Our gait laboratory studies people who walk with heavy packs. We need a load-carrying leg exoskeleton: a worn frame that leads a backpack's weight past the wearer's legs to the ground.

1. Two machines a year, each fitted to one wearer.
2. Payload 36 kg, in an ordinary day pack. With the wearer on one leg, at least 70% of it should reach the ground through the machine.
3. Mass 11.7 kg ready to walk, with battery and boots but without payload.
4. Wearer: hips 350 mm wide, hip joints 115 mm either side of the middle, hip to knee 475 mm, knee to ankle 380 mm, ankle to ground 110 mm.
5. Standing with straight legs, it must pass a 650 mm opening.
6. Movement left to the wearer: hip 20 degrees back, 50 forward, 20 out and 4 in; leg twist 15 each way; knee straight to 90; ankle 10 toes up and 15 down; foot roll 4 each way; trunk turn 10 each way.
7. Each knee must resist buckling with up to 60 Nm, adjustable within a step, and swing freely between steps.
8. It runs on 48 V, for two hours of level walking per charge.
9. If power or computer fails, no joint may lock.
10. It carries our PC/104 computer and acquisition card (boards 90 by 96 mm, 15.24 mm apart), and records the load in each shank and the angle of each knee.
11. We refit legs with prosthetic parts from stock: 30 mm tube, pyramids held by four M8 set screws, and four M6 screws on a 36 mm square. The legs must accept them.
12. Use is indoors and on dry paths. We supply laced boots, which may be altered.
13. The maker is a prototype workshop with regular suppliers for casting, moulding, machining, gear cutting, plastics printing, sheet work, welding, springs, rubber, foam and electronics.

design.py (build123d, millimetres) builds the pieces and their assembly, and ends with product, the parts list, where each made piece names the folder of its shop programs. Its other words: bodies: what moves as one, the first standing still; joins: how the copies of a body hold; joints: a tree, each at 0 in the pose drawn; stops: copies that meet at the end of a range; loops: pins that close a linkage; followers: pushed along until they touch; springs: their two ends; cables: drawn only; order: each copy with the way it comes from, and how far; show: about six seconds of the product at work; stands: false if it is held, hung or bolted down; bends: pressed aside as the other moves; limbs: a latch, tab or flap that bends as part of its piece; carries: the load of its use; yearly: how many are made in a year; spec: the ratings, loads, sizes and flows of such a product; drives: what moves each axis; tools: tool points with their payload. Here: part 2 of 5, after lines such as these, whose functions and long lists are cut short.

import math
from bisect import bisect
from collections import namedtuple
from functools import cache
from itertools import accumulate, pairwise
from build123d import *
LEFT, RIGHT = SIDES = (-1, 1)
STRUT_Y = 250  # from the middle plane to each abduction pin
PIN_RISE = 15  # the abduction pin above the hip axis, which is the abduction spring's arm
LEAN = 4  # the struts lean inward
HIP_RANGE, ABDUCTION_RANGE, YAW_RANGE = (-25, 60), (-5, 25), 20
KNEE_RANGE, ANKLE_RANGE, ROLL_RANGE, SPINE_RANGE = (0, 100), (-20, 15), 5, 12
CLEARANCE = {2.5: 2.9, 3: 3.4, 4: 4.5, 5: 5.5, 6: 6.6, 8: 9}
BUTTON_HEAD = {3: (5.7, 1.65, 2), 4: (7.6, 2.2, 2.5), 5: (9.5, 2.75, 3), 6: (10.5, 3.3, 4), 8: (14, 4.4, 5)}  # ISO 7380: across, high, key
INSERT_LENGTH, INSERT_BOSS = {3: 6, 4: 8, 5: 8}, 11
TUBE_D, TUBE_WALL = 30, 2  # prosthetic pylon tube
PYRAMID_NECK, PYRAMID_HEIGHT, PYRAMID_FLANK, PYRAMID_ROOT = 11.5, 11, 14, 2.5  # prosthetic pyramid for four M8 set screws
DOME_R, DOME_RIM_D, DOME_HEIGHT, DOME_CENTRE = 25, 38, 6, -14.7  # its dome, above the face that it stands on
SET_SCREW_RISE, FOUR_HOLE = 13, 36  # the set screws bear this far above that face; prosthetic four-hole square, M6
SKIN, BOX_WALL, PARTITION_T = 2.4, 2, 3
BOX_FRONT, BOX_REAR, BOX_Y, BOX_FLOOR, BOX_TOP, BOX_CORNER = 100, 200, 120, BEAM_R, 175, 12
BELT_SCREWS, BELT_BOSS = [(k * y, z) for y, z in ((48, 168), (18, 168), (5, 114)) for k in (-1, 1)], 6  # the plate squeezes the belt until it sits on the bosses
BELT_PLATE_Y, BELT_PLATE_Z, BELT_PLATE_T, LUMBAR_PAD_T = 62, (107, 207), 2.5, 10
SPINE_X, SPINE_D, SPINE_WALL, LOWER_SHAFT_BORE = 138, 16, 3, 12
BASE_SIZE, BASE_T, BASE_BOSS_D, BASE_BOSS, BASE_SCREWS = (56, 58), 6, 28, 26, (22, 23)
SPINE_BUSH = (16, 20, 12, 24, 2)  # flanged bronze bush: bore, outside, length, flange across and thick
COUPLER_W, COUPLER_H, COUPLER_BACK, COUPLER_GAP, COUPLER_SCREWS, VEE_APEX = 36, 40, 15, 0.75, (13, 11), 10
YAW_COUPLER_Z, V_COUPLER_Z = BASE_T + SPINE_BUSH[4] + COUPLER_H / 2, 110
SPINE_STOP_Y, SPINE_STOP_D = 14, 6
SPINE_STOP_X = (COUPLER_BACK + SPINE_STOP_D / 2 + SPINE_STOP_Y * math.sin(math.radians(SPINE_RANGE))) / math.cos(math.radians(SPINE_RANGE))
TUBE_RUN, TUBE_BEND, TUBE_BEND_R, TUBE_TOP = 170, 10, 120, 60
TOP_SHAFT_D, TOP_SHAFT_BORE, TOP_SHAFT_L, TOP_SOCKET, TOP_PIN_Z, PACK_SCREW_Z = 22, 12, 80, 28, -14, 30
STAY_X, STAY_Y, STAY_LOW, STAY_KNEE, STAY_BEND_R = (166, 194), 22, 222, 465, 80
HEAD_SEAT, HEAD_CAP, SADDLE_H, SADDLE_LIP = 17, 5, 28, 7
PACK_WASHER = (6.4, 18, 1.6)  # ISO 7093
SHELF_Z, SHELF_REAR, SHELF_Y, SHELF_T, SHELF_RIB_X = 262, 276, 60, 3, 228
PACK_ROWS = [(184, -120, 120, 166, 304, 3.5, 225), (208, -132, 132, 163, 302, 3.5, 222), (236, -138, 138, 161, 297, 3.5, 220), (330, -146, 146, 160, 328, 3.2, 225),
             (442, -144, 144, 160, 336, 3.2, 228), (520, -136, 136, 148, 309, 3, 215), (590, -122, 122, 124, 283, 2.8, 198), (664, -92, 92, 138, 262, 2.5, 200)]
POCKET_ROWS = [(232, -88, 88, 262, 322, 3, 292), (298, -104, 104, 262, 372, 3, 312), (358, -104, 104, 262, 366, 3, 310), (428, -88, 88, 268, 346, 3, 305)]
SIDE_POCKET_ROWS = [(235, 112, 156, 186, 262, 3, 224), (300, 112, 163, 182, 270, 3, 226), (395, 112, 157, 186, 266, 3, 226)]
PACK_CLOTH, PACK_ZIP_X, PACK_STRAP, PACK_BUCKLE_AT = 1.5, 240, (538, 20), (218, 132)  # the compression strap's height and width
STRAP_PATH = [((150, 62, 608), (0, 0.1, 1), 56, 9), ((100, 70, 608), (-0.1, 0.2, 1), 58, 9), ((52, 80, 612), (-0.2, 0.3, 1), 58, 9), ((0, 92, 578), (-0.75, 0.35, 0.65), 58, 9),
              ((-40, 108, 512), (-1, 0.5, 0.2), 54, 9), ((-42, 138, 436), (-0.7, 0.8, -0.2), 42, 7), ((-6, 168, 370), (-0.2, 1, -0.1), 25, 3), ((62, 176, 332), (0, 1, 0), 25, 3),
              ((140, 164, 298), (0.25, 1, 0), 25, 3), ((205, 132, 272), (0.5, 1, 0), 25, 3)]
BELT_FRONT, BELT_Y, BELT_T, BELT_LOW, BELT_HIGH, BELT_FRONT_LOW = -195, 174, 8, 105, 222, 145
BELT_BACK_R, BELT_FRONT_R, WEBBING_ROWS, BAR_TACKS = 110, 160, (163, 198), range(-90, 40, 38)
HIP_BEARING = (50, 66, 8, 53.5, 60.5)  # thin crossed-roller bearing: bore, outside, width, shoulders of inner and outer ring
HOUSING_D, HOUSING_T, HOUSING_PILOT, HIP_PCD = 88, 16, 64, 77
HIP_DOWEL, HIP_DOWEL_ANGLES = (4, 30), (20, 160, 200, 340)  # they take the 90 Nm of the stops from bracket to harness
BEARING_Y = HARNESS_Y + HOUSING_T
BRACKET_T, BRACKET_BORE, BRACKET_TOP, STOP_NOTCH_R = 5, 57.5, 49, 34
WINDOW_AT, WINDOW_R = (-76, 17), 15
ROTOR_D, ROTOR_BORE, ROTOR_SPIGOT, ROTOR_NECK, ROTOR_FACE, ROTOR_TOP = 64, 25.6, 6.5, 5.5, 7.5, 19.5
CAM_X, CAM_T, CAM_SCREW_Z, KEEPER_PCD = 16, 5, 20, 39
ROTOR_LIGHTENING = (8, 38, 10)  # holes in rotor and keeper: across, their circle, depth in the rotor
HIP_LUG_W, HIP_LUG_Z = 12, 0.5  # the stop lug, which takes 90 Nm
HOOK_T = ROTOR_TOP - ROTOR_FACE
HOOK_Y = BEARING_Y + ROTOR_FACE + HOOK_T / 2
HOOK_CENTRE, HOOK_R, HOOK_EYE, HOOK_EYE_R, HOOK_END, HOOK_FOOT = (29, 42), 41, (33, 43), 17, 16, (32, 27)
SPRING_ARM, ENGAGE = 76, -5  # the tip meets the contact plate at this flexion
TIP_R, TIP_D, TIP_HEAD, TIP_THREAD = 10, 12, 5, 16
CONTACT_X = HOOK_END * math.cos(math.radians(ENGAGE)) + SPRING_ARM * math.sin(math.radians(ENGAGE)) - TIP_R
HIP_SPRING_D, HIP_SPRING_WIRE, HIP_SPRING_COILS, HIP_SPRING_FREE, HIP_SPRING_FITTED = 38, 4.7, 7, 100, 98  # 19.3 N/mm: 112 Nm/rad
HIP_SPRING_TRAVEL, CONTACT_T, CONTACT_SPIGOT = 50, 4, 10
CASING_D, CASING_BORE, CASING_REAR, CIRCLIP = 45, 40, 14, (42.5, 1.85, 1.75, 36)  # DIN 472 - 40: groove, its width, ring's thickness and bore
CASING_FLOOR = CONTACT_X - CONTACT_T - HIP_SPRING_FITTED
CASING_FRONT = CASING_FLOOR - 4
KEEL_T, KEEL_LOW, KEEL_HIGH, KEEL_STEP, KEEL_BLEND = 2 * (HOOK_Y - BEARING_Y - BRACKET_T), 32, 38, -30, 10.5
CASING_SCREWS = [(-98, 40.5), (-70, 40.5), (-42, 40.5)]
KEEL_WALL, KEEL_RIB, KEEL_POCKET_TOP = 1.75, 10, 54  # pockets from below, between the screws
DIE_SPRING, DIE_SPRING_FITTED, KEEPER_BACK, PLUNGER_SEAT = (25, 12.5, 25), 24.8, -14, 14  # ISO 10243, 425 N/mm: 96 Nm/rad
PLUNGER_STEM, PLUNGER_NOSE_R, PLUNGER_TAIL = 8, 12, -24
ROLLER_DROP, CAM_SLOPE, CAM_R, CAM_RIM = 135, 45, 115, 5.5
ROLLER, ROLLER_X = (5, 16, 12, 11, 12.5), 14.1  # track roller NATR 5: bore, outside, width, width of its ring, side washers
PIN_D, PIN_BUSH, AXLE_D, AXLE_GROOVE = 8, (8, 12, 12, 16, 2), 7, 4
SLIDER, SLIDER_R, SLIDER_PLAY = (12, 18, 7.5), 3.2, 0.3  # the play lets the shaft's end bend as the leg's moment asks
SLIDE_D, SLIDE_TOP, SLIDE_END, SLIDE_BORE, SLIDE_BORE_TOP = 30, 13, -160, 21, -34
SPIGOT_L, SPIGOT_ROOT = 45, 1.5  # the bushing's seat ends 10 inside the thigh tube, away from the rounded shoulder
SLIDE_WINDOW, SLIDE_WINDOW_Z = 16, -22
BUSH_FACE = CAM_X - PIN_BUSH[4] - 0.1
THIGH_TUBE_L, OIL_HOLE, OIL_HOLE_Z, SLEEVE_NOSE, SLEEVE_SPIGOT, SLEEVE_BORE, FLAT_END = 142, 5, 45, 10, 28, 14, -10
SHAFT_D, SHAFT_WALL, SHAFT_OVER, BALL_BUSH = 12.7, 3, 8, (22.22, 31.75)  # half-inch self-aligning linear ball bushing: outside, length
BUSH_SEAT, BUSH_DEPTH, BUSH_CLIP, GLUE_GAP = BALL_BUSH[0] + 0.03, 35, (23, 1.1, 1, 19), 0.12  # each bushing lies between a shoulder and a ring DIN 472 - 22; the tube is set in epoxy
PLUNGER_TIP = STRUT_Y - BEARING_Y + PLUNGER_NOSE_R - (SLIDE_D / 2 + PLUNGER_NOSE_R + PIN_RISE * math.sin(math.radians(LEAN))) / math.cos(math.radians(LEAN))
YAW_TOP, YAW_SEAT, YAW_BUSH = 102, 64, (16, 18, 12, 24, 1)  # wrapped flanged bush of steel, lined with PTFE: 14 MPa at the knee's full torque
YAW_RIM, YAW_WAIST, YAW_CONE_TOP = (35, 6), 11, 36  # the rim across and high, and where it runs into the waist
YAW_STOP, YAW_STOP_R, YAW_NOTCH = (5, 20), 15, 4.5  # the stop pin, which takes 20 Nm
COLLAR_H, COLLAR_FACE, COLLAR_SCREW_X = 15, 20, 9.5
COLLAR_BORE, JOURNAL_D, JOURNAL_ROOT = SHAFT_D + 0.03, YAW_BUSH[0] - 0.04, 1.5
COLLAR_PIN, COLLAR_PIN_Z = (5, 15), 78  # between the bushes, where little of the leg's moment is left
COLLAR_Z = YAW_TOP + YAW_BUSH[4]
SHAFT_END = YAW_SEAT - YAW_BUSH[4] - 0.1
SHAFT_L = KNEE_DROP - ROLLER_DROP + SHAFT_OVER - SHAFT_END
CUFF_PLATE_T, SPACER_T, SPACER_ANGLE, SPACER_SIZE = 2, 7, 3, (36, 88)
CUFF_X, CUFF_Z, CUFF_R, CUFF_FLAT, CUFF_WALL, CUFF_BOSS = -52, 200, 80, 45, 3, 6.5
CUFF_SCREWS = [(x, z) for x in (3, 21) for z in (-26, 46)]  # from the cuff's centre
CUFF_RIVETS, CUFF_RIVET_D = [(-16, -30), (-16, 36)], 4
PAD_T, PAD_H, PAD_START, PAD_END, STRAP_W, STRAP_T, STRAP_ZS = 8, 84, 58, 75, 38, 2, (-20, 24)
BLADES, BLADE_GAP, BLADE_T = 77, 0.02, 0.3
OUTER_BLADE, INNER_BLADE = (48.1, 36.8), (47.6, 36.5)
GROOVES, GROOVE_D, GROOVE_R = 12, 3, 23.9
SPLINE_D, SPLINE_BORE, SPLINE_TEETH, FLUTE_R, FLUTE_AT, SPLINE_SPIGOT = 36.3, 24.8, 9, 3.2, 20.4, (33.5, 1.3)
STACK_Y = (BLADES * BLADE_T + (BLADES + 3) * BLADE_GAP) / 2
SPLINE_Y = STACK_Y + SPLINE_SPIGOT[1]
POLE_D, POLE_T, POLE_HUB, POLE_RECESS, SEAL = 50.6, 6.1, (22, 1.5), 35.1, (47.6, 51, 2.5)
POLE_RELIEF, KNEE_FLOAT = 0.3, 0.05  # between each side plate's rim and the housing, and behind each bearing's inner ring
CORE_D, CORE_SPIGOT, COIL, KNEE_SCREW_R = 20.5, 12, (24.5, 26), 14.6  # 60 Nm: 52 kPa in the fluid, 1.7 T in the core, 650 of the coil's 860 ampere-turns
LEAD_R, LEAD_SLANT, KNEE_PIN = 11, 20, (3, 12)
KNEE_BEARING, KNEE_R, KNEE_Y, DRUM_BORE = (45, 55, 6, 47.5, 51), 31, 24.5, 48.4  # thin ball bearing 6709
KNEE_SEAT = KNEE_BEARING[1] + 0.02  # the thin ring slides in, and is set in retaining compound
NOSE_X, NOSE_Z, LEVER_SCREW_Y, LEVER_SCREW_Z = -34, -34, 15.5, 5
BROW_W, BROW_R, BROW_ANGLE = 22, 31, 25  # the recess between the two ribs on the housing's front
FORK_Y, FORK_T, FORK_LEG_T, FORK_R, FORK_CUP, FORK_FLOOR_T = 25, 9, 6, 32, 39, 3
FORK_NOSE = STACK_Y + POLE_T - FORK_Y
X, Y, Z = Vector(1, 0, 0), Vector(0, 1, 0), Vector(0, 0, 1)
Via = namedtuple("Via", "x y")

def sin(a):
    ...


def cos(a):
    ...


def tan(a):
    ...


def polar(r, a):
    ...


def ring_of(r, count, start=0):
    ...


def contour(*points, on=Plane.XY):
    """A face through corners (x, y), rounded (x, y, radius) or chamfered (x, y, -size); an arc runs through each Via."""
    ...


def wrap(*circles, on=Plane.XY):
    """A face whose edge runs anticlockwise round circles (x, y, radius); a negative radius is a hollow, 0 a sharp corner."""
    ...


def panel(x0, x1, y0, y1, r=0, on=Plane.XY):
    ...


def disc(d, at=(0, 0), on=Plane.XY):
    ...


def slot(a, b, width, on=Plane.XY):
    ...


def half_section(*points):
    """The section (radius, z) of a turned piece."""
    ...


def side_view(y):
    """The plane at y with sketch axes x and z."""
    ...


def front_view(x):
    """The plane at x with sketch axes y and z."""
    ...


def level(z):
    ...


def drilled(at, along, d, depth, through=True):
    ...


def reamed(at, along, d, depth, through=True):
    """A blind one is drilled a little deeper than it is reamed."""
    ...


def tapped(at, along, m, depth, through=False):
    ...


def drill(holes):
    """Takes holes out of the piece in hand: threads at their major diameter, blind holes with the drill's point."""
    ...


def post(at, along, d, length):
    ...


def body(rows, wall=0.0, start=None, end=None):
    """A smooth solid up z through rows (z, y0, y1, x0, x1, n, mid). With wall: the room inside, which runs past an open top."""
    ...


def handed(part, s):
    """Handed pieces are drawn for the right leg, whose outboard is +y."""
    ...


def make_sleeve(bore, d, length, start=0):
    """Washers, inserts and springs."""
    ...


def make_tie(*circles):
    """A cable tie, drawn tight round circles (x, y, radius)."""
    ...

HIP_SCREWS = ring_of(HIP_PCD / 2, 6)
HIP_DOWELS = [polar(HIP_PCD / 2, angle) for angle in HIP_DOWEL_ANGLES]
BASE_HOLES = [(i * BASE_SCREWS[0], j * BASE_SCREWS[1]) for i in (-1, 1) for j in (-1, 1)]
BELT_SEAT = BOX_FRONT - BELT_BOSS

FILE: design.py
def make_fuse_holder():
    with BuildPart() as holder:
        revolve(half_section((0, -28), (5, -28), (5, -10), (6, -10), (6, 0), (7.5, 0), (7.5, 3), (6, 3), (6, 10, -1), (0, 10)), Axis.Z)
    return holder.part


SPINE_STOPS = [(SPINE_STOP_X, k * SPINE_STOP_Y) for k in (-1, 1)]
SPINE_BASE_HOLES = [drilled((x, y, BASE_T), -Z, CLEARANCE[5], BASE_T) for x, y in BASE_HOLES] + [reamed((x, y, BASE_T), -Z, SPINE_STOP_D, BASE_T) for x, y in SPINE_STOPS]


def make_spine_base():
    """Bears the spine's lower shaft in two bushes"""
    with BuildPart() as base:
        extrude(panel(-BASE_SIZE[0] / 2, BASE_SIZE[0] / 2, -BASE_SIZE[1] / 2, BASE_SIZE[1] / 2, 6), BASE_T, Z)
        extrude(disc(BASE_BOSS_D), BASE_BOSS, -Z)
        revolve(half_section((0, BASE_T), (SPINE_BUSH[1] / 2 + 0.3, BASE_T), (SPINE_BUSH[1] / 2, BASE_T - 0.3), (SPINE_BUSH[1] / 2, 0.3 - BASE_BOSS), (SPINE_BUSH[1] / 2 + 0.3, -BASE_BOSS), (0, -BASE_BOSS)),
                Axis.Z, mode=Mode.SUBTRACT)
        drill(SPINE_BASE_HOLES)
    return base.part


def make_lower_shaft():
    """Its head keeps the spine from lifting out"""
    r, bore, head = SPINE_D / 2, LOWER_SHAFT_BORE / 2, -BASE_BOSS - SPINE_BUSH[4] - 0.1
    with BuildPart() as shaft:
        revolve(half_section((bore, head - 3), (11, head - 3, -0.5), (11, head), (r, head), (r, YAW_COUPLER_Z, -0.5), (bore, YAW_COUPLER_Z)), Axis.Z)
    return shaft.part


COUPLER_SPOTS = [(i * COUPLER_SCREWS[0], j * COUPLER_SCREWS[1]) for i in (-1, 1) for j in (-1, 1)]
COUPLER_HOLES = [tapped((COUPLER_GAP, y, z), X, 5, COUPLER_BACK - COUPLER_GAP, True) for y, z in COUPLER_SPOTS]
COUPLER_CAP_HOLES = [drilled((COUPLER_GAP, y, z), X, CLEARANCE[5], COUPLER_BACK - COUPLER_GAP) for y, z in COUPLER_SPOTS]


def coupler_half(holes):
    """Two halves draw their V-grooves, whose flanks are bedded to the shafts, onto two shafts that meet between them."""
    mouth = VEE_APEX - COUPLER_GAP
    with BuildPart() as half:
        extrude(panel(-COUPLER_W / 2, COUPLER_W / 2, -COUPLER_H / 2, COUPLER_H / 2, 2, front_view(COUPLER_GAP)), COUPLER_BACK - COUPLER_GAP, X)
        extrude(contour((COUPLER_GAP, -mouth), (VEE_APEX, 0), (COUPLER_GAP, mouth), on=level(-COUPLER_H / 2)), COUPLER_H, Z, mode=Mode.SUBTRACT)
        extrude(disc(SPINE_D), COUPLER_H, both=True, mode=Mode.SUBTRACT)
        drill(holes)
    return half.part


def make_coupler():
    return coupler_half(COUPLER_HOLES)


def make_coupler_cap():
    return coupler_half(COUPLER_CAP_HOLES)


TUBE_END = Pos(-TUBE_BEND_R, 0, TUBE_RUN) * Rot(0, -TUBE_BEND, 0) * Pos(TUBE_BEND_R, 0, TUBE_TOP)
TOP_PIN_D = 4


def make_spine_tube():
    """Bent to the wearer's back."""
    with BuildPart() as tube:
        ring = disc(SPINE_D) - disc(SPINE_D - 2 * SPINE_WALL)
        extrude(ring, TUBE_RUN, Z)
        add(Solid.revolve(Pos(0, 0, TUBE_RUN) * ring.face(), TUBE_BEND, Axis((-TUBE_BEND_R, 0, TUBE_RUN), -Y)))
        extrude(TUBE_END * ring, TUBE_TOP, -Plane(TUBE_END).z_dir)
        add(TUBE_END * post((0, -SPINE_D, TOP_PIN_Z), Y, CLEARANCE[TOP_PIN_D], 2 * SPINE_D), mode=Mode.SUBTRACT)
    return tube.part


TOP_SHAFT_HOLES = [drilled((0, -TOP_SHAFT_D / 2, TOP_PIN_Z), Y, CLEARANCE[TOP_PIN_D], TOP_SHAFT_D), tapped((-TOP_SHAFT_D / 2, 0, PACK_SCREW_Z), X, 6, TOP_SHAFT_D, True)]


def make_top_shaft():
    """The pack's frame hangs on it"""
    r, bore, top = TOP_SHAFT_D / 2, SPINE_D / 2 + 0.05, TOP_SHAFT_L - TOP_SOCKET
    with BuildPart() as shaft:
        revolve(half_section((TOP_SHAFT_BORE / 2, 0), (bore, 0), (bore, -TOP_SOCKET, -0.5), (r, -TOP_SOCKET, -0.5), (r, top, -2), (TOP_SHAFT_BORE / 2, top)), Axis.Z)
        drill(TOP_SHAFT_HOLES)
    return shaft.part


PACK_MOUNT = Pos(SPINE_X, 0, BOX_TOP + V_COUPLER_Z) * TUBE_END
HEAD_TOP = TOP_SHAFT_L - TOP_SOCKET + HEAD_CAP


def stay(inset):
    """The stay of the pack's frame, or the room in it; it leans forward to the top shaft."""
    (front, rear), r = STAY_X, STAY_BEND_R
    head = lambda x, z: tuple((PACK_MOUNT * Pos(TOP_SHAFT_D / 2 + x, 0, z)).position)[::2]
    side = contour((front + inset, STAY_LOW), (rear - inset, STAY_LOW), (rear - inset, STAY_KNEE + 8 - inset / 3, r), (*head(rear - front - inset, 4 - inset / 4), r), head(rear - front - inset, HEAD_TOP),
                   head(inset, HEAD_TOP), head(inset, inset / 4), (front + inset, STAY_KNEE + inset / 3, r), on=side_view(inset - STAY_Y))
    return Solid.extrude(side, 2 * (STAY_Y - inset) * Y)


def saddle():
    z = BOX_TOP + V_COUPLER_Z
    return Solid.extrude(panel(SPINE_X + COUPLER_BACK - SADDLE_LIP, STAY_X[0] + 1, -STAY_Y, STAY_Y, on=level(z - SADDLE_H / 2)), SADDLE_H * Z)


def make_pack_frame():
    """Stands inside the pack and bears the load on its shelf. It hangs on the top shaft and leans on the upper coupler, which leaves 15 Nm to the spine's tube."""
    (front, rear), r, back, under, z = STAY_X, TOP_SHAFT_D / 2, SPINE_X + COUPLER_BACK, SHELF_Z - SHELF_T, BOX_TOP + V_COUPLER_Z
    with BuildPart() as frame:
        add([stay(0), saddle()])
        extrude(panel(front, SHELF_REAR, -SHELF_Y, SHELF_Y, 20, level(under)), SHELF_T, Z)
        for s in SIDES:
            extrude(contour((rear, STAY_LOW), (SHELF_REAR, under - 2), (SHELF_REAR, under), (rear, under), on=side_view(s * STAY_Y)), SKIN, -s * Y)
        extrude(contour((-SHELF_Y, under), (-STAY_Y, under - 18), (STAY_Y, under - 18), (SHELF_Y, under), on=front_view(SHELF_RIB_X)), SKIN, X)
        add(stay(SKIN), mode=Mode.SUBTRACT)
        extrude(panel(SPINE_X, back, -COUPLER_W / 2 - 0.3, COUPLER_W / 2 + 0.3, on=level(z)), SADDLE_H, both=True, mode=Mode.SUBTRACT)
        extrude([panel(back + 3, front, k * SKIN / 2, k * (STAY_Y - SKIN), on=level(z)) for k in (-1, 1)], SADDLE_H, both=True, mode=Mode.SUBTRACT)
        extrude(PACK_MOUNT * contour((-r / 2, -r - 3), (HEAD_SEAT, -STAY_Y + 1), (HEAD_SEAT, STAY_Y - 1), (-r / 2, r + 3)), HEAD_TOP, Plane(PACK_MOUNT).z_dir)
        extrude(PACK_MOUNT * wrap((0, 0, r), (-2 * r, 0, r + 1)), HEAD_TOP - HEAD_CAP, Plane(PACK_MOUNT).z_dir, mode=Mode.SUBTRACT)
        add([PACK_MOUNT * post((x, 0, PACK_SCREW_Z), X, d, rear - front) for x, d in ((0, CLEARANCE[6]), (HEAD_SEAT, PACK_WASHER[1] + 1))], mode=Mode.SUBTRACT)
    return frame.part


def shoulder_strap():
    points = [Vector(point) for point, *_ in STRAP_PATH]
    path, sections = Edge.make_spline(points), []
    for point, (_, face, width, thick) in zip(points, STRAP_PATH):
        along = path.tangent_at(point)
        sections.append(panel(-width / 2, width / 2, -thick / 2, thick / 2, 0.4 * thick, Plane(point, x_dir=along.cross(Vector(face)), z_dir=along)).outer_wire())
    with BuildPart() as strap:
        add(Solid.make_loft(sections))
        buckle = Plane(points[7], x_dir=path.tangent_at(points[7]), z_dir=Y.cross(path.tangent_at(points[7])).cross(path.tangent_at(points[7])))
        extrude(panel(-6, 40, -17, 17, 5, buckle), 6, both=True)
    return strap.part


def pocket(rows, **ends):
    return body(rows, **ends) - body(rows, PACK_CLOTH, **ends)


def make_backpack():
    """A bought day pack with rear and side pockets, zip, compression strap and shoulder straps; its back is slit for the frame's head and saddle, and laced to them."""
    ends, (strap_z, strap_w) = dict(start=(12, "flat"), end=(52, "dome")), PACK_STRAP
    with BuildPart() as pack:
        add(body(PACK_ROWS, **ends))
        add(body(PACK_ROWS, -2, **ends) & (Solid.make_box(7, 400, 400, Plane((PACK_ZIP_X, -200, 420))) + Solid.make_box(200, 400, strap_w, Plane((STAY_X[0], -200, strap_z - strap_w / 2)))))
        add(pocket(POCKET_ROWS, start=(30, "dome"), end=(26, "dome")))
        buckle = Solid.extrude(panel(-20, 20, -strap_w / 2 - 4, strap_w / 2 + 4, 5, side_view(PACK_BUCKLE_AT[1] - 6)), 13 * Y).translate((PACK_BUCKLE_AT[0], 0, strap_z))
        for piece in (pocket(SIDE_POCKET_ROWS, start=(14, "dome"), end=(10, "flat")), shoulder_strap(), buckle):
            add([piece, mirror(piece, Plane.XZ, mode=Mode.PRIVATE)])
        add(body(PACK_ROWS, PACK_CLOTH, **ends), mode=Mode.SUBTRACT)
        add([stay(0), saddle()], mode=Mode.SUBTRACT)
        extrude(PACK_MOUNT * panel(-TOP_SHAFT_D, HEAD_SEAT, -STAY_Y, STAY_Y), HEAD_TOP, Plane(PACK_MOUNT).z_dir, mode=Mode.SUBTRACT)
    return pack.part


def belt_plan(out, z):
    rear, front, y = BOX_FRONT + out, BELT_FRONT - out, BELT_Y + out
    return contour((rear, -y, BELT_BACK_R + out), (rear, y, BELT_BACK_R + out), (front, y, BELT_FRONT_R + out), (front, -y, BELT_FRONT_R + out), on=level(z))


def make_waist_belt():
    """A bought padded belt, with rows of webbing and a buckle."""
    with BuildPart() as belt:
        extrude(belt_plan(0, BELT_LOW) - belt_plan(-BELT_T, BELT_LOW), BELT_HIGH - BELT_LOW, Z)
        fillet(belt.edges().filter_by(Plane.XY), 3)
        extrude(contour((-210, BELT_LOW - 5), (-95, BELT_LOW - 5), (-190, BELT_FRONT_LOW, 30), (-210, BELT_FRONT_LOW), on=side_view(-200)), 400, Y, mode=Mode.SUBTRACT)
        for z in WEBBING_ROWS:
            webbing = belt_plan(2.5, z - 12.5) - belt_plan(-2, z - 12.5)
            extrude(webbing & panel(BELT_FRONT - 10, 60, -200, 200, on=level(z - 12.5)), 25, Z)
            extrude([tack for x in BAR_TACKS for tack in (panel(x - 2, x + 2, -200, 200, on=level(z - 12.5)) - belt_plan(1, z - 12.5)).faces()], 25, Z, mode=Mode.SUBTRACT)
        for s in SIDES:
            for angle in (28, 46):
                keeper = Plane((BELT_FRONT + BELT_FRONT_R * (1 - cos(angle)), s * (BELT_Y - BELT_FRONT_R * (1 - sin(angle))), 181), x_dir=Z, z_dir=(-cos(angle), s * sin(angle), 0))
                extrude(panel(-35, 35, -12, 12, 3, keeper), 5, both=True)
        extrude(panel(-38, 38, 152, 210, 8, front_view(BELT_FRONT + 5)), 15, -X)
        extrude(front_view(BELT_SEAT) * belt_plate_outline(), BELT_T, -X, mode=Mode.SUBTRACT)  # where the plate squeezes it
        add([post((BOX_FRONT, y, z), -X, INSERT_BOSS, BELT_T) for y, z in BELT_SCREWS], mode=Mode.SUBTRACT)
    return belt.part


def belt_plate_outline():
    y, (low, top) = BELT_PLATE_Y, BELT_PLATE_Z
    return contour((-y / 2 - 5, low, 10), (y / 2 + 5, low, 10), (y, low + 35, 20), (y, top, 20), (-y, top, 20), (-y, low + 35, 20))


def make_belt_plate():
    """Clamps the back of the belt to the harness"""
    with BuildPart() as plate:
        extrude(belt_plate_outline(), BELT_PLATE_T, Z)
        extrude([disc(CLEARANCE[4], at) for at in BELT_SCREWS], BELT_PLATE_T, Z, mode=Mode.SUBTRACT)
    return plate.part


def make_lumbar_pad():
    """Covers the plate; the screws' heads lie deep in its holes"""
    with BuildPart() as pad:
        extrude(belt_plate_outline(), LUMBAR_PAD_T, Z)
        extrude([disc(BUTTON_HEAD[4][0] + 1, at) for at in BELT_SCREWS], LUMBAR_PAD_T, Z, mode=Mode.SUBTRACT)
    return pad.part


# ================================================================ hip
HIP_LIGHTENING = [polar(HIP_PCD / 2, angle) for angle in range(0, 360, 20) if angle % 60 and angle not in HIP_DOWEL_ANGLES]
HIP_HOUSING_HOLES = [*[drilled((x, y, HOUSING_T), -Z, d, HOUSING_T) for d, spots in ((CLEARANCE[4], HIP_SCREWS), (7.5, HIP_LIGHTENING)) for x, y in spots],
                     *[reamed((x, y, HOUSING_T), -Z, HIP_DOWEL[0], HOUSING_T) for x, y in HIP_DOWELS]]


def make_hip_housing():
    _, d, width, _, shoulder = HIP_BEARING
    seat = (d - 0.015) / 2  # M7
    with BuildPart() as housing:
        revolve(half_section((shoulder / 2, -2), (HOUSING_PILOT / 2, -2, -0.5), (HOUSING_PILOT / 2, 0), (HOUSING_D / 2, 0, -0.5), (HOUSING_D / 2, HOUSING_T, -0.5), (seat, HOUSING_T, -0.5),
                             (seat, HOUSING_T - width), (shoulder / 2, HOUSING_T - width)), Axis.Z)
        drill(HIP_HOUSING_HOLES)
    return housing.part


HIP_BRACKET_HOLES = [*[drilled((x, y, BRACKET_T / 2), -Z, CLEARANCE[m], BRACKET_T) for m, spots in ((4, HIP_SCREWS), (5, CASING_SCREWS)) for x, y in spots],
                     *[reamed((x, y, BRACKET_T / 2), -Z, HIP_DOWEL[0] + 0.02, BRACKET_T) for x, y in HIP_DOWELS]]


def make_hip_bracket():
    """Clamps the bearing's outer ring and carries the casing. The ends of the notch in its bore are the hip's stops."""
    back, forth = (-90 - angle for angle in HIP_RANGE)
    half, end = HIP_LUG_W / 2, math.sqrt(STOP_NOTCH_R ** 2 - HIP_LUG_W ** 2 / 4)
    flank = lambda angle, way, r: (r * cos(angle) - half * way * sin(angle), r * sin(angle) + half * way * cos(angle))
    with BuildPart() as bracket:
        extrude(wrap((0, 0, HOUSING_D / 2), (CASING_REAR - 3, BRACKET_TOP - 3, 3), (CASING_FRONT + 2, BRACKET_TOP - 2, 2), (CASING_FRONT + 3, KEEL_LOW + 3, 3), (-106, 24, -4), (*WINDOW_AT, 22),
                     (-70, -13, -6), (-14, -12, 47)), BRACKET_T / 2, both=True)
        notch = contour(flank(forth, -1, 20), flank(forth, -1, end), Via(*polar(STOP_NOTCH_R, (back + forth) / 2)), flank(back, 1, end), flank(back, 1, 20))
        notch = notch.fillet_2d(1.6, [v for v in notch.vertices() if Vector(v).length > 30])
        extrude([disc(BRACKET_BORE), disc(2 * WINDOW_R, WINDOW_AT), notch], BRACKET_T, both=True, mode=Mode.SUBTRACT)
        drill(HIP_BRACKET_HOLES)
    return bracket.part


KEEPER_SCREWS, KEEPER_LIGHTENING = ring_of(KEEPER_PCD / 2, 4, 45), ring_of(ROTOR_LIGHTENING[1] / 2, 4)
CAM_SCREW_HEIGHT = ROTOR_FACE + HOOK_T / 2
ROTOR_HOLES = [*[tapped((x, y, -ROTOR_SPIGOT), Z, 4, 10) for x, y in KEEPER_SCREWS], *[drilled((x, y, -ROTOR_SPIGOT), Z, *ROTOR_LIGHTENING[::2], False) for x, y in KEEPER_LIGHTENING],
               *[drilled((-CAM_X, k * CAM_SCREW_Z, CAM_SCREW_HEIGHT), X, CLEARANCE[6], 2 * CAM_X) for k in (-1, 1)]]


def rotor_section():
    bore, _, _, shoulder, _ = HIP_BEARING
    seat = (bore + 0.01) / 2  # k5
    return half_section((ROTOR_BORE / 2, -ROTOR_SPIGOT), (seat, -ROTOR_SPIGOT, -0.5), (seat, 0), (shoulder / 2, 0), (shoulder / 2, HIP_LUG_Z), (ROTOR_D / 2, HIP_LUG_Z),
                        (ROTOR_D / 2, ROTOR_TOP, -0.5), (ROTOR_BORE / 2, ROTOR_TOP, -0.5))


def make_hip_rotor():
    """Turns in the hip bearing; the cams bear on its two flats, and the lug on its neck runs in the bracket's notch."""
    neck, half, blend = HIP_BEARING[3] / 2 + 0.5, HIP_LUG_W / 2, 1.6
    root = math.sqrt((neck + blend + 0.01) ** 2 - (half + blend) ** 2)
    with BuildPart() as rotor:
        revolve(rotor_section(), Axis.Z)
        lug = wrap((0, 0, neck), (-half - blend, -root, -blend), (-half, -ROTOR_D, 0), (half, -ROTOR_D, 0), (half + blend, -root, -blend), on=level(HIP_LUG_Z))
        extrude(disc(ROTOR_D + 2, on=level(HIP_LUG_Z)) - lug, ROTOR_NECK - HIP_LUG_Z, Z, mode=Mode.SUBTRACT)
        extrude([panel(k * CAM_X, k * ROTOR_D, -ROTOR_D, ROTOR_D, on=level(ROTOR_FACE)) for k in (-1, 1)], HOOK_T, Z, mode=Mode.SUBTRACT)
        drill(ROTOR_HOLES)
    return rotor.part


SPRING_SEAT = PLUNGER_SEAT - DIE_SPRING_FITTED
KEEPER_HOLES = [drilled((x, y, KEEPER_BACK), Z, d, -KEEPER_BACK - ROTOR_SPIGOT) for d, spots in ((CLEARANCE[4], KEEPER_SCREWS), (ROTOR_LIGHTENING[0], KEEPER_LIGHTENING)) for x, y in spots]


def make_keeper():
    """Clamps the bearing's inner ring and seats the abduction spring"""
    bore, _, width, shoulder, _ = HIP_BEARING
    with BuildPart() as keeper:
        revolve(half_section((PLUNGER_STEM / 2 + 0.05, KEEPER_BACK), (shoulder / 2, KEEPER_BACK, -1), (shoulder / 2, -width), (bore / 2 - 0.05, -width), (bore / 2 - 0.05, -ROTOR_SPIGOT, -0.4),
                             (ROTOR_BORE / 2, -ROTOR_SPIGOT, -0.4), (ROTOR_BORE / 2, SPRING_SEAT), (PLUNGER_STEM / 2 + 0.05, SPRING_SEAT)), Axis.Z)
        drill(KEEPER_HOLES)
    return keeper.part


PLUNGER_THREAD = 12


def make_abduction_plunger():
    """The strut presses its nose when the leg moves inward"""
    r, nose = ROTOR_BORE / 2 - 0.05, lambda a: (PLUNGER_NOSE_R * sin(a), PLUNGER_TIP - PLUNGER_NOSE_R * (1 - cos(a)))
    with BuildPart() as plunger:
        revolve(half_section((0, PLUNGER_TAIL), (PLUNGER_STEM / 2, PLUNGER_TAIL, -0.9), (PLUNGER_STEM / 2, PLUNGER_SEAT), (r, PLUNGER_SEAT, -0.4), (r, ROTOR_TOP - 1, -0.4),
                             (nose(30)[0], ROTOR_TOP - 1), nose(30), Via(*nose(15)), nose(0)), Axis.Z)
    return plunger.part


def roller_drop(abduction):
    """How far below the abduction pin the cam holds the roller."""
    along = ROLLER_DROP * cos(abduction) - CAM_R * cos(CAM_SLOPE - abduction)
    return along + math.sqrt(along ** 2 - ROLLER_DROP ** 2 + 2 * ROLLER_DROP * CAM_R * cos(CAM_SLOPE))


TRACK_CENTRE = (-CAM_R * sin(CAM_SLOPE), CAM_R * cos(CAM_SLOPE) - ROLLER_DROP)  # outboard and up from the pin
TRACK_RANGE = [math.degrees(math.asin((roller_drop(angle) * sin(angle) - TRACK_CENTRE[0]) / CAM_R)) - CAM_SLOPE for angle in ABDUCTION_RANGE]
TRACK = [polar(roller_drop(angle), angle - LEAN - 90) for angle in (ABDUCTION_RANGE[0], 0, ABDUCTION_RANGE[1])]
CAM_EDGE = BEARING_Y + ROTOR_FACE - STRUT_Y
CAM_HOLES = [reamed((0, 0, CAM_T / 2), -Z, PIN_D, CAM_T), *[drilled((HOOK_Y - STRUT_Y, k * CAM_SCREW_Z - PIN_RISE, CAM_T / 2), -Z, CLEARANCE[6], CAM_T) for k in (-1, 1)]]


def make_cam():
    """x points outboard from the abduction pin. The track lifts the slide shaft as the leg swings out; the roller presses it with 400 MPa."""
    rim, (low, _, high), track = ROLLER[1] / 2 + CAM_RIM, TRACK, Edge.make_three_point_arc(*TRACK)
    with BuildPart() as cam:
        with BuildSketch():
            add(wrap((0, 0, 11), (CAM_EDGE + 3, 9, 3), (CAM_EDGE + 3, -42, 3), (*low, rim), (*high, rim)))
            SlotArc(track, 2 * rim)
            SlotArc(track, ROLLER[1] + 0.1, mode=Mode.SUBTRACT)
            add(wrap((-6, -21, 8), (-22, -52, 6), (-22, -116, 5.5), (6, -70, 6)), mode=Mode.SUBTRACT)
        extrude(amount=CAM_T / 2, both=True)
        drill(CAM_HOLES)
    return cam.part


HOOK_FACE = CAM_X + CAM_T
HOOK_HOLES = [tapped((HOOK_FACE, -CAM_SCREW_Z, 0), X, 6, HOOK_FOOT[0] - HOOK_FACE, True), tapped((HOOK_FACE, CAM_SCREW_Z, 0), X, 6, 13), tapped((HOOK_END, SPRING_ARM, 0), X, 6, 14)]


def make_hip_plunger():
    """The hook that reaches from the rear cam into the spring casing."""
    (x, y), (foot_x, foot_y), top = HOOK_CENTRE, HOOK_FOOT, HOOK_CENTRE[1] + HOOK_R
    with BuildPart() as hook:
        extrude(wrap((HOOK_FACE, -foot_y, 0), (foot_x - 3, 3 - foot_y, 3), (foot_x + 6, -5, -6), (x, y, HOOK_R), (HOOK_END, top, 0), (HOOK_END, 2 * SPRING_ARM - top, 0), (*HOOK_EYE, -HOOK_EYE_R),
                     (HOOK_FACE, foot_y, 0)), HOOK_T / 2, both=True)
        drill(HOOK_HOLES)
    return hook.part


def make_plunger_tip():
    """Screwed in or out and locked, it sets the angle at which the hip spring engages"""
    dome = lambda a: (TIP_R * sin(a), TIP_HEAD - TIP_R * (1 - cos(a)))
    edge = math.degrees(math.asin(TIP_D / 2 / TIP_R))
    with BuildPart() as tip:
        revolve(half_section((0, -TIP_THREAD), (3, -TIP_THREAD, -0.7), (3, 0), (TIP_D / 2, 0), dome(edge), Via(*dome(edge / 2)), dome(0)), Axis.Z)
    return tip.part


CASING_HOLES = [tapped((x, KEEL_T / 2, z), -Y, 5, KEEL_T, True) for x, z in CASING_SCREWS]
KEEL_POCKETS = [(a + KEEL_RIB / 2, b - KEEL_RIB / 2) for a, b in pairwise([*(x for x, _ in CASING_SCREWS), CASING_REAR + KEEL_WALL])]


def make_spring_casing():
    blend_y = KEEL_T / 2 + KEEL_BLEND
    blend_z = SPRING_ARM - math.sqrt((CASING_D / 2 + KEEL_BLEND + 0.01) ** 2 - blend_y ** 2)
    with BuildPart() as casing:
        extrude(wrap((-KEEL_T / 2, KEEL_LOW, 0), (KEEL_T / 2, KEEL_LOW, 0), (blend_y, blend_z, -KEEL_BLEND), (0, SPRING_ARM, CASING_D / 2), (-blend_y, blend_z, -KEEL_BLEND), on=front_view(CASING_FRONT)),
                CASING_REAR - CASING_FRONT, X)
        extrude(panel(KEEL_STEP, CASING_REAR + 10, 0, KEEL_HIGH, 5.5, side_view(0)), KEEL_T, both=True, mode=Mode.SUBTRACT)
        extrude([panel(a, b, KEEL_WALL - KEEL_T / 2, KEEL_T / 2 - KEEL_WALL, 5.2, level(KEEL_POCKET_TOP)) for a, b in KEEL_POCKETS], KEEL_POCKET_TOP, -Z, mode=Mode.SUBTRACT)
        add([post((CASING_FLOOR, 0, SPRING_ARM), X, CASING_BORE, 200), post((CONTACT_X, 0, SPRING_ARM), X, *CIRCLIP[:2])], mode=Mode.SUBTRACT)
        drill(CASING_HOLES)
    return casing.part


def make_hip_spring():
    return make_sleeve(HIP_SPRING_D - 2 * HIP_SPRING_WIRE, HIP_SPRING_D, HIP_SPRING_FITTED)


def make_contact_plate():
    r, spigot = CASING_BORE / 2 - 0.1, HIP_SPRING_D / 2 - HIP_SPRING_WIRE - 0.1
    with BuildPart() as plate:
        revolve(half_section((0, 0), (r, 0, -0.3), (r, CONTACT_T, -0.3), (spigot, CONTACT_T), (spigot, CONTACT_T + CONTACT_SPIGOT, -1), (0, CONTACT_T + CONTACT_SPIGOT)), Axis.Z)
    return plate.part


CLIP_GROOVE = 0.75


def make_abduction_pin():
    r = PIN_D / 2 - 0.02
    with BuildPart() as pin:
        revolve(half_section((0, -HOOK_FACE - 3), (6.5, -HOOK_FACE - 3, -0.8), (6.5, -HOOK_FACE), (r, -HOOK_FACE), (r, HOOK_FACE), (3, HOOK_FACE), (3, HOOK_FACE + CLIP_GROOVE), (r, HOOK_FACE + CLIP_GROOVE),
                             (r, HOOK_FACE + 2.8, -0.6), (0, HOOK_FACE + 2.8)), Axis.Z)
    return pin.part


# ================================================================ thigh
SPIGOT_R = TUBE_D / 2 - TUBE_WALL - GLUE_GAP

SLIDE_SLOT = [k * (SLIDER[1] / 2 + 0.05) - roller_drop(angle) for k, angle in zip((-1, 1), ABDUCTION_RANGE)]
SLIDE_HOLES = [reamed((BUSH_FACE, 0, 0), -X, PIN_BUSH[1], 2 * BUSH_FACE), drilled((SLIDE_D / 2, 0, SLIDE_WINDOW_Z), -X, SLIDE_WINDOW, SLIDE_D)]
BUSH_GROOVE = BUSH_DEPTH - BALL_BUSH[1] - 0.1


def bush_seat(mouth, way):
    """The section of a ball bushing's seat, from its shoulder past the ring's groove to its mouth, which looks this way."""
    r, groove = BUSH_SEAT / 2, BUSH_CLIP[0] / 2
    steps = [(r, BUSH_DEPTH), (r, BUSH_GROOVE), (groove, BUSH_GROOVE), (groove, BUSH_GROOVE - BUSH_CLIP[1]), (r, BUSH_GROOVE - BUSH_CLIP[1]), (r, 0, -0.4)]
    return [(x, mouth - way * depth, *chamfer) for x, depth, *chamfer in steps]


def make_slide_housing():
    """Swings between the cams. Its slots take the cam's side thrust from the sliders, which leaves each ball bushing 770 N of its 1290."""
    end, half = SLIDE_END - SPIGOT_L, (SLIDER[0] + SLIDER_PLAY) / 2
    with BuildPart() as housing:
        revolve(half_section((0, SLIDE_BORE_TOP + SLIDE_BORE / 2 / tan(59)), (SLIDE_BORE / 2, SLIDE_BORE_TOP), (SLIDE_BORE / 2, end + BUSH_DEPTH), *bush_seat(end, -1),
                             (SPIGOT_R, end, -0.5), (SPIGOT_R, SLIDE_END, SPIGOT_ROOT), (SLIDE_D / 2, SLIDE_END, -0.2), (SLIDE_D / 2, SLIDE_TOP, -2), (0, SLIDE_TOP)), Axis.Z)
        for k in (-1, 1):
            extrude(panel(-SLIDE_D, SLIDE_D, FLAT_END, SLIDE_TOP, on=front_view(k * BUSH_FACE)), 5, k * X, mode=Mode.SUBTRACT)
        extrude(panel(-half, half, *SLIDE_SLOT, SLIDER_R, front_view(0)), SLIDE_D, both=True, mode=Mode.SUBTRACT)
        drill(SLIDE_HOLES)
    return housing.part


THIGH_TUBE_HOLES = [drilled((0, TUBE_D / 2, OIL_HOLE_Z), -Y, OIL_HOLE, 2 * TUBE_WALL)]


def make_thigh_tube():
    """The shaft is oiled through the hole. The upper mouth clears the root of the slide housing's spigot."""
    r, bore = TUBE_D / 2, TUBE_D / 2 - TUBE_WALL
    with BuildPart() as tube:
        revolve(half_section((bore, 0), (r, 0), (r, THIGH_TUBE_L), (bore, THIGH_TUBE_L, 0.2 - SPIGOT_ROOT)), Axis.Z)
        drill(THIGH_TUBE_HOLES)
    return tube.part


def make_bearing_sleeve():
    """Holds the lower ball bushing in the end of the thigh tube."""
    with BuildPart() as sleeve:
        revolve(half_section((SLEEVE_BORE / 2, SLEEVE_SPIGOT - BUSH_DEPTH), *bush_seat(SLEEVE_SPIGOT, 1), (SPIGOT_R, SLEEVE_SPIGOT, -0.5), (SPIGOT_R, 0), (TUBE_D / 2, 0), (TUBE_D / 2, -2),
                             (12, -SLEEVE_NOSE), (SLEEVE_BORE / 2, -SLEEVE_NOSE)), Axis.Z)
    return sleeve.part


SHAFT_HOLES = [reamed((-SHAFT_D / 2, 0, SHAFT_L - SHAFT_OVER), X, AXLE_D, SHAFT_D), reamed((-SHAFT_D / 2, 0, COLLAR_PIN_Z - SHAFT_END), X, COLLAR_PIN[0], SHAFT_D), tapped((0, 0, 0), Z, 8, 10)]


def make_slide_shaft():
    """Plain where it is bent most: 330 MPa in walking. Its holes lie at the two ends."""
    with BuildPart() as shaft:
        extrude(disc(SHAFT_D) - disc(SHAFT_D - 2 * SHAFT_WALL), SHAFT_L, Z)
        drill(SHAFT_HOLES)
    return shaft.part


AXLE_SEAT, AXLE_CLIP = AXLE_D + 0.02, ROLLER_X + ROLLER[2]
SLIDER_HOLES = [reamed((0, 0, SLIDER[2]), -Z, AXLE_D - 0.03, SLIDER[2])]


def make_roller_axle():
    """Each roller lies between a shoulder and a clip"""
    r, root, groove = ROLLER[0] / 2 - 0.01, AXLE_GROOVE / 2, AXLE_CLIP + CLIP_GROOVE
    half = [(AXLE_SEAT / 2, ROLLER_X, -0.3), (r, ROLLER_X), (r, AXLE_CLIP), (root, AXLE_CLIP), (root, groove), (r, groove), (r, groove + 1.75, -0.4), (0, groove + 1.75)]
    with BuildPart() as axle:
        revolve(half_section(*half, *((p[0], -p[1], *p[2:]) for p in reversed(half))), Axis.Z)
    return axle.part


def make_slider():
    """Runs in the slide housing's slot at 4 MPa"""
    w, h, t = SLIDER
    with BuildPart() as slider:
        extrude(panel(-w / 2, w / 2, -h / 2, h / 2, SLIDER_R), t, Z)
        drill(SLIDER_HOLES)
    return slider.part


JOURNAL_END = SHAFT_END - COLLAR_Z
COLLAR_HOLES = [reamed((0, -YAW_STOP_R, COLLAR_H), -Z, YAW_STOP[0], COLLAR_H), reamed((-YAW_BUSH[0] / 2, 0, COLLAR_PIN_Z - COLLAR_Z), X, COLLAR_PIN[0], YAW_BUSH[0]),
                *[tapped((k * COLLAR_SCREW_X, -COLLAR_FACE, COLLAR_H / 2), Y, 5, 10) for k in (-1, 1)]]


def collar_section():
    r, bore, head = JOURNAL_D / 2, COLLAR_BORE / 2, math.hypot(TUBE_D / 2, COLLAR_FACE)
    return half_section((bore, JOURNAL_END), (r, JOURNAL_END, -0.5), (r, 0, JOURNAL_ROOT), (head, 0), (head, COLLAR_H), (bore, COLLAR_H, -0.4))


def make_cuff_collar():
    """Bonded on the slide shaft over its whole length, and cross-pinned: the pin alone bears the leg's load and the stop's 20 Nm. Its journal turns in the yaw bushes; its head bears on the upper one and carries the cuff."""
    r = TUBE_D / 2
    with BuildPart() as collar:
        revolve(collar_section(), Axis.Z)
        extrude(wrap((0, 0, r), (1 - r, 1 - COLLAR_FACE, 1), (r - 1, 1 - COLLAR_FACE, 1), on=level(JOURNAL_END)), COLLAR_H - JOURNAL_END, Z, mode=Mode.INTERSECT)
        drill(COLLAR_HOLES)
    return collar.part


def make_yaw_bush():
    """The flange bears on z = 0."""
    bore, d, length, flange, t = YAW_BUSH
    with BuildPart() as bush:
        revolve(half_section((bore / 2, t - length), (d / 2, t - length, -0.4), (d / 2, 0, t), (flange / 2, 0), (flange / 2, t), (bore / 2, t, 2 * t)), Axis.Z)
    return bush.part


def dome_point(r):
    return r, DOME_CENTRE + math.sqrt(DOME_R ** 2 - r ** 2)


def add_pyramid(on):
    """The dome and the undercut pyramid of a prosthetic connector, on a plane; a radius blends the two."""
    flat = math.sqrt(DOME_R ** 2 - (DOME_HEIGHT - DOME_CENTRE) ** 2)
    neck, top = PYRAMID_NECK / 2, PYRAMID_NECK / 2 + PYRAMID_HEIGHT * tan(PYRAMID_FLANK)
    half = [(top + 1, 0), (top + 1, DOME_HEIGHT), (neck, DOME_HEIGHT, PYRAMID_ROOT), (top, DOME_HEIGHT + PYRAMID_HEIGHT)]
    flanks = Solid.extrude(contour(*half, *((-p[0], *p[1:]) for p in reversed(half)), on=side_view(-DOME_R)), 2 * DOME_R * Y)
    add(on * Solid.revolve(half_section((0, 0), (DOME_RIM_D / 2, 0), dome_point(DOME_RIM_D / 2), Via(*dome_point(flat + 2)), (flat, DOME_HEIGHT), (0, DOME_HEIGHT)), 360, Axis.Z))
    add(on * (flanks & flanks.rotate(Axis.Z, 90)))


# A pyramid's receiver, z from the face that the dome stands on: its section from the bore round to the outside, and its set screws.
RECEIVER_BORE, RECEIVER_DEPTH, RECEIVER_BULGE = 26, 19, (21, 15.7)
RECEIVER = [(RECEIVER_BORE / 2, RECEIVER_DEPTH), (RECEIVER_BORE / 2, 7.5), dome_point(14.5), Via(*dome_point(16)), dome_point(17), (18, dome_point(17)[1]), RECEIVER_BULGE]
SET_SCREW_L = 14
SET_SCREWS = [(Vector(*polar(PYRAMID_NECK / 2 + (SET_SCREW_RISE - DOME_HEIGHT) * tan(PYRAMID_FLANK), a), SET_SCREW_RISE), Vector(*polar(cos(PYRAMID_FLANK), a), -sin(PYRAMID_FLANK))) for a in (0, 90, 180, 270)]
RECEIVER_HOLES = [tapped(tip + way * 13.5, -way, 8, 11, True) for tip, way in SET_SCREWS]


def make_yaw_housing():
    """Turns on the collar's journal and grips the knee's pyramid. The ends of the notch in its rim are the stops."""
    top, seat, r, rim, bore, cavity = YAW_TOP - KNEE_R, YAW_SEAT - KNEE_R, TUBE_D / 2, YAW_RIM[0] / 2, YAW_BUSH[1] / 2, YAW_BUSH[3] / 2 + 0.4
    with BuildPart() as housing:
        revolve(half_section(*RECEIVER, (RECEIVER_BULGE[0], 18), (r, YAW_CONE_TOP, 3), (r, top - YAW_WAIST, 3), (rim, top - YAW_RIM[1]), (rim, top, -0.5), (bore, top, -1), (bore, seat, -1),
                             (cavity, seat, 0.4), (cavity, RECEIVER_DEPTH)), Axis.Z)
        stop = lambda reach, k: (*polar(reach, k * YAW_RANGE - 90), YAW_STOP[0] / 2 + 0.05)
        extrude(wrap(stop(TUBE_D, -1), stop(TUBE_D, 1), stop(YAW_STOP_R, 1), (0, 0, YAW_STOP[0] / 2 + 0.06 - YAW_STOP_R), stop(YAW_STOP_R, -1), on=level(top)), YAW_NOTCH, -Z, mode=Mode.SUBTRACT)
        drill(RECEIVER_HOLES)
    return housing.part


def make_loom_tie():
    """Holds the loom behind the yaw housing."""
    return make_tie((0, 0, TUBE_D / 2), (TUBE_D / 2 + 6, 0, 6.5))


CUFF_PLATE_SCREWS = [(CUFF_X + x, CUFF_Z + z) for x, z in CUFF_SCREWS]
COLLAR_SCREWS = [(k * COLLAR_SCREW_X, COLLAR_Z + COLLAR_H / 2) for k in (-1, 1)]


def make_cuff_plate():
    (x0, z0), (_, z1), (x1, _), _ = CUFF_PLATE_SCREWS
    with BuildPart() as plate:
        extrude(wrap((*COLLAR_SCREWS[0], 7.5), (*COLLAR_SCREWS[1], 7.5), (x1 + 27, z0 + 8, -20), (x1, z1, 7), (x0, z1, 7), (x0, z0, 7)), CUFF_PLATE_T / 2, both=True)
        cuts = [disc(CLEARANCE[4], at) for at in CUFF_PLATE_SCREWS] + [disc(CLEARANCE[5], at) for at in COLLAR_SCREWS] + [slot(((x0 + x1) / 2, z0 + 16), ((x0 + x1) / 2, z1 - 16), 16)]
        extrude(cuts, CUFF_PLATE_T, both=True, mode=Mode.SUBTRACT)
    return plate.part


SPACER_AT = tuple(sum(spot[k] for spot in CUFF_SCREWS) / 4 for k in (0, 1))


def make_cuff_spacer():
    """A wedge between plate and shell; z points inboard from the plate"""
    w, h = SPACER_SIZE[0] / 2, SPACER_SIZE[1] / 2
    with BuildPart() as spacer:
        extrude(panel(-w, w, -h, h, 6), 2 * SPACER_T, Z)
        split(bisect_by=Plane((0, 0, SPACER_T), z_dir=(0, -sin(SPACER_ANGLE), cos(SPACER_ANGLE))), keep=Keep.BOTTOM)
        extrude([slot((0, -20), (0, 20), 20)] + [disc(CLEARANCE[4], (x - SPACER_AT[0], z - SPACER_AT[1])) for x, z in CUFF_SCREWS], 2 * SPACER_T, Z, mode=Mode.SUBTRACT)
    return spacer.part


def cuff_frame(s):
    """The cuff's middle, seen from the knee."""
    face = Pos(CUFF_X, -s * (COLLAR_FACE + CUFF_PLATE_T + SPACER_T), CUFF_Z + SPACER_AT[1]) * Rot(s * SPACER_ANGLE, 0, 0)
    return face * Pos(0, -s * (CUFF_R + CUFF_BOSS), -SPACER_AT[1])


def cuff_band(inner, outer, z, front, rear, outboard):
    """Part of the oval between two radii: its outboard or inboard flat, and so many degrees of the front and the rear round."""
    way, c = (1 if outboard else -1), CUFF_FLAT / 2
    at = lambda k, r, a: (k * (c + r * sin(a)), way * r * cos(a))
    arc = lambda k, r, a, b: [at(k, r, a), Via(*at(k, r, (a + b) / 2)), at(k, r, b)]
    return contour(*arc(-1, outer, front, 0), *arc(1, outer, 0, rear), *arc(1, inner, rear, 0), *arc(-1, inner, 0, front), on=level(z))


CUFF_INSERT_Y = -(COLLAR_FACE + CUFF_PLATE_T + SPACER_T)


def cuff_insert_y(z):
    return CUFF_INSERT_Y - (z - SPACER_AT[1]) * tan(SPACER_ANGLE) - 0.2


def make_cuff_shell(s):
    """Outboard half of the cuff, with windows on its pad."""
    (x, z), (w, h), knee = SPACER_AT, SPACER_SIZE, cuff_frame(RIGHT).inverse()
    with BuildPart() as shell:
        extrude(cuff_band(CUFF_R - CUFF_WALL, CUFF_R, -80, 100, 110, True), 160, Z)
        extrude(contour((-106, -40, 8), (-80, -42, 20), (-55, -74, 25), (38, -74, 30), (70, -42, 20), (106, -40, 8), (106, 52, 8), (35, 72, 60), (-50, 70, 35), (-82, 44, 20), (-106, 43, 8), on=side_view(-60)),
                160, Y, mode=Mode.INTERSECT)
        extrude(panel(x - w / 2, x + w / 2, z - h / 2, z + h / 2, 6, side_view(CUFF_R - 1)), CUFF_BOSS + 1, Y)
        windows = [slot((-56, -12), (-30, -10), 34, side_view(0)), panel(66, 88, 12, 40, 7, side_view(0)), panel(66, 88, -32, -4, 7, side_view(0))]
        extrude(windows + [disc(CUFF_RIVET_D + 0.1, at, side_view(0)) for at in CUFF_RIVETS], 100, Y, mode=Mode.SUBTRACT)
        add([knee * post((CUFF_X + u, cuff_insert_y(v) + 1, CUFF_Z + v), -Y, 5, 12) for u, v in CUFF_SCREWS], mode=Mode.SUBTRACT)
    return handed(shell.part, s)


def make_cuff_pad():
    """Lines the shell, and runs round the back of the thigh to the front."""
    outer, inner = CUFF_R - CUFF_WALL, CUFF_R - CUFF_WALL - PAD_T
    with BuildPart() as pad:
        extrude([cuff_band(inner, outer, -PAD_H / 2, PAD_START, 90, True), cuff_band(inner, outer, -PAD_H / 2, PAD_END, 90, False)], PAD_H, Z)
    return pad.part


def make_cuff_strap():
    with BuildPart() as strap:
        extrude(cuff_band(CUFF_R, CUFF_R + STRAP_T, -STRAP_W / 2, 130, 118, False), STRAP_W, Z)
    return strap.part


# ================================================================ knee
KNEE_CORNER, KNEE_HEEL = (-20.5, KNEE_R - 8, 8), 20
GROOVE_SPOTS = ring_of(GROOVE_R, GROOVES, 15)
KNEE_SCREWS, POT_SCREWS = ring_of(KNEE_SCREW_R, 3, 90), ring_of(KNEE_SCREW_R, 3, 30)
KNEE_PINS = [polar(KNEE_SCREW_R, angle) for angle in (50, 130, 250, 290)]  # they take the damper's torque from the spline to the forks
KNEE_HOUSING_HOLES = [tapped((NOSE_X, 0, -14), X, 4, 15.5, True), *[tapped((NOSE_X, s * LEVER_SCREW_Y, k * LEVER_SCREW_Z), X, 3, 5.8) for s in SIDES for k in (-1, 1)],
                      drilled((NOSE_X + 8, KNEE_Y, NOSE_Z + 8), -Y, 10, 2 * KNEE_Y), drilled((23, KNEE_Y, 24.5), -Y, 7, 2 * KNEE_Y)]


def make_knee_housing():
    """The damper's outer spline. Its nose meets the front bumper in extension, and its square heel the rear one in full flexion. The lip seals run on its hard coat."""
    bent, seat = KNEE_RANGE[1], KNEE_Y - KNEE_BEARING[2]
    heel = lambda z: (-NOSE_Z / sin(bent) + z / tan(bent), z)
    half = [(DRUM_BORE / 2, STACK_Y, -0.3), (SEAL[1] / 2, STACK_Y), (SEAL[1] / 2, seat, -0.4), (KNEE_SEAT / 2, seat), (KNEE_SEAT / 2, KNEE_Y - 0.4), (KNEE_SEAT / 2 + 0.4, KNEE_Y), (0, KNEE_Y)]
    with BuildPart() as housing:
        extrude(wrap((NOSE_X + 1, NOSE_Z + 1, 1), (-17, NOSE_Z, 0), (0, 0, KNEE_R), (*heel(KNEE_HEEL), 0), (*heel(KNEE_R), 0), KNEE_CORNER, (NOSE_X + 8, 9, 8), on=side_view(0)), KNEE_Y, both=True)
        extrude(Rot(0, BROW_ANGLE, 0) * panel(-2 * BROW_R, -BROW_R, -KNEE_R, KNEE_R, on=side_view(0)), BROW_W / 2, both=True, mode=Mode.SUBTRACT)
        add_pyramid(level(KNEE_R))
        revolve(contour(*half, *((p[0], -p[1], *p[2:]) for p in reversed(half))), Axis.Y, mode=Mode.SUBTRACT)
        add([post((x, -STACK_Y, z), Y, GROOVE_D, 2 * STACK_Y) for x, z in GROOVE_SPOTS], mode=Mode.SUBTRACT)
        drill(KNEE_HOUSING_HOLES)
    return housing.part


def make_outer_blade():
    with BuildPart() as blade:
        with BuildSketch():
            Circle(OUTER_BLADE[0] / 2)
            with Locations(*GROOVE_SPOTS):
                Circle(GROOVE_D / 2 - 0.1)
            Circle(OUTER_BLADE[1] / 2, mode=Mode.SUBTRACT)
        extrude(amount=BLADE_T / 2, both=True)
    return blade.part


FLUTE_SPOTS = ring_of(FLUTE_AT, SPLINE_TEETH, 90 + 180 / SPLINE_TEETH)


def make_inner_blade():
    with BuildPart() as blade:
        with BuildSketch():
            Circle(INNER_BLADE[0] / 2)
            Circle(INNER_BLADE[1] / 2, mode=Mode.SUBTRACT)
            with Locations(*FLUTE_SPOTS):
                Circle(FLUTE_R - 0.1)
        extrude(amount=BLADE_T / 2, both=True)
    return blade.part


SPLINE_HOLES = [tapped((x, y, k * SPLINE_Y), -k * Z, 3, 7) for x, y in KNEE_SCREWS for k in (-1, 1)] + [reamed((x, y, k * SPLINE_Y), -k * Z, KNEE_PIN[0], 5.5, False) for x, y in KNEE_PINS for k in (-1, 1)]


def make_inner_spline():
    with BuildPart() as spline:
        with BuildSketch():
            Circle(SPLINE_D / 2)
            with Locations(*FLUTE_SPOTS):
                Circle(FLUTE_R, mode=Mode.SUBTRACT)
        extrude(amount=STACK_Y, both=True)
        extrude(disc(SPLINE_SPIGOT[0]), SPLINE_Y, both=True)
        extrude(disc(SPLINE_BORE), SPLINE_Y, both=True, mode=Mode.SUBTRACT)
        drill(SPLINE_HOLES)
    return spline.part


def make_core():
    end = STACK_Y + POLE_T + POLE_HUB[1]
    half = [(CORE_D / 2, SPLINE_Y, -0.3), (CORE_SPIGOT / 2 - 0.02, SPLINE_Y), (CORE_SPIGOT / 2 - 0.02, end, -0.5), (0, end)]
    with BuildPart() as core:
        revolve(half_section(*half, *((p[0], -p[1], *p[2:]) for p in reversed(half))), Axis.Z)
    return core.part


LEAD_WAY = Vector(0, sin(LEAD_SLANT), cos(LEAD_SLANT))
POLE_HOLES = [*[drilled((x, y, POLE_T), -Z, 3.2, POLE_T) for x, y in KNEE_SCREWS], *[reamed((x, y, POLE_T), -Z, KNEE_PIN[0] + 0.02, POLE_T) for x, y in KNEE_PINS],
              drilled(Vector(0, -LEAD_R, SPLINE_SPIGOT[1]) + LEAD_WAY * 7.2, -LEAD_WAY, 2, 7.8)]


def make_side_plate():
    """Leads the flux from the core to the blades, and carries the lip seal. The coil's leads are potted in the slanted hole, on the dry side of the O-ring."""
    r, root, lip, top, face = POLE_D / 2, SEAL[0] / 2, (POLE_T - SEAL[2]) / 2, POLE_T + POLE_HUB[1], INNER_BLADE[0] / 2
    with BuildPart() as plate:
        revolve(half_section((CORE_SPIGOT / 2, SPLINE_SPIGOT[1], -0.3), (POLE_RECESS / 2, SPLINE_SPIGOT[1]), (POLE_RECESS / 2, 0, -0.2), (face, 0), (face + POLE_RELIEF, POLE_RELIEF),
                             (r, POLE_RELIEF, -0.3), (r, lip), (root, lip), (root, POLE_T - lip), (r, POLE_T - lip), (r, POLE_T, -0.3), (POLE_HUB[0] / 2 - 0.02, POLE_T),
                             (POLE_HUB[0] / 2 - 0.02, top, -0.3), (CORE_SPIGOT / 2, top)), Axis.Z)
        drill(POLE_HOLES)
    return plate.part


def make_lip_seal():
    root, lip, width = SEAL[0] / 2, SEAL[1] / 2, SEAL[2]
    with BuildPart() as seal:
        revolve(half_section((root, 0), (root + 0.5, 0), (root + 0.85, 1.3), (lip - 0.5, 0), (lip, 0), (lip, 0.6), (lip - 0.3, width), (root, width)), Axis.Z)
    return seal.part


FORK_FLOOR = FORK_NOSE + FORK_FLOOR_T
FORK_STEP_Z, FORK_WEB, FORK_PORT = -36, 3, (0, -58)
GROMMET = (4, 7, 9, 1.5)  # bore, groove, lips across and thick
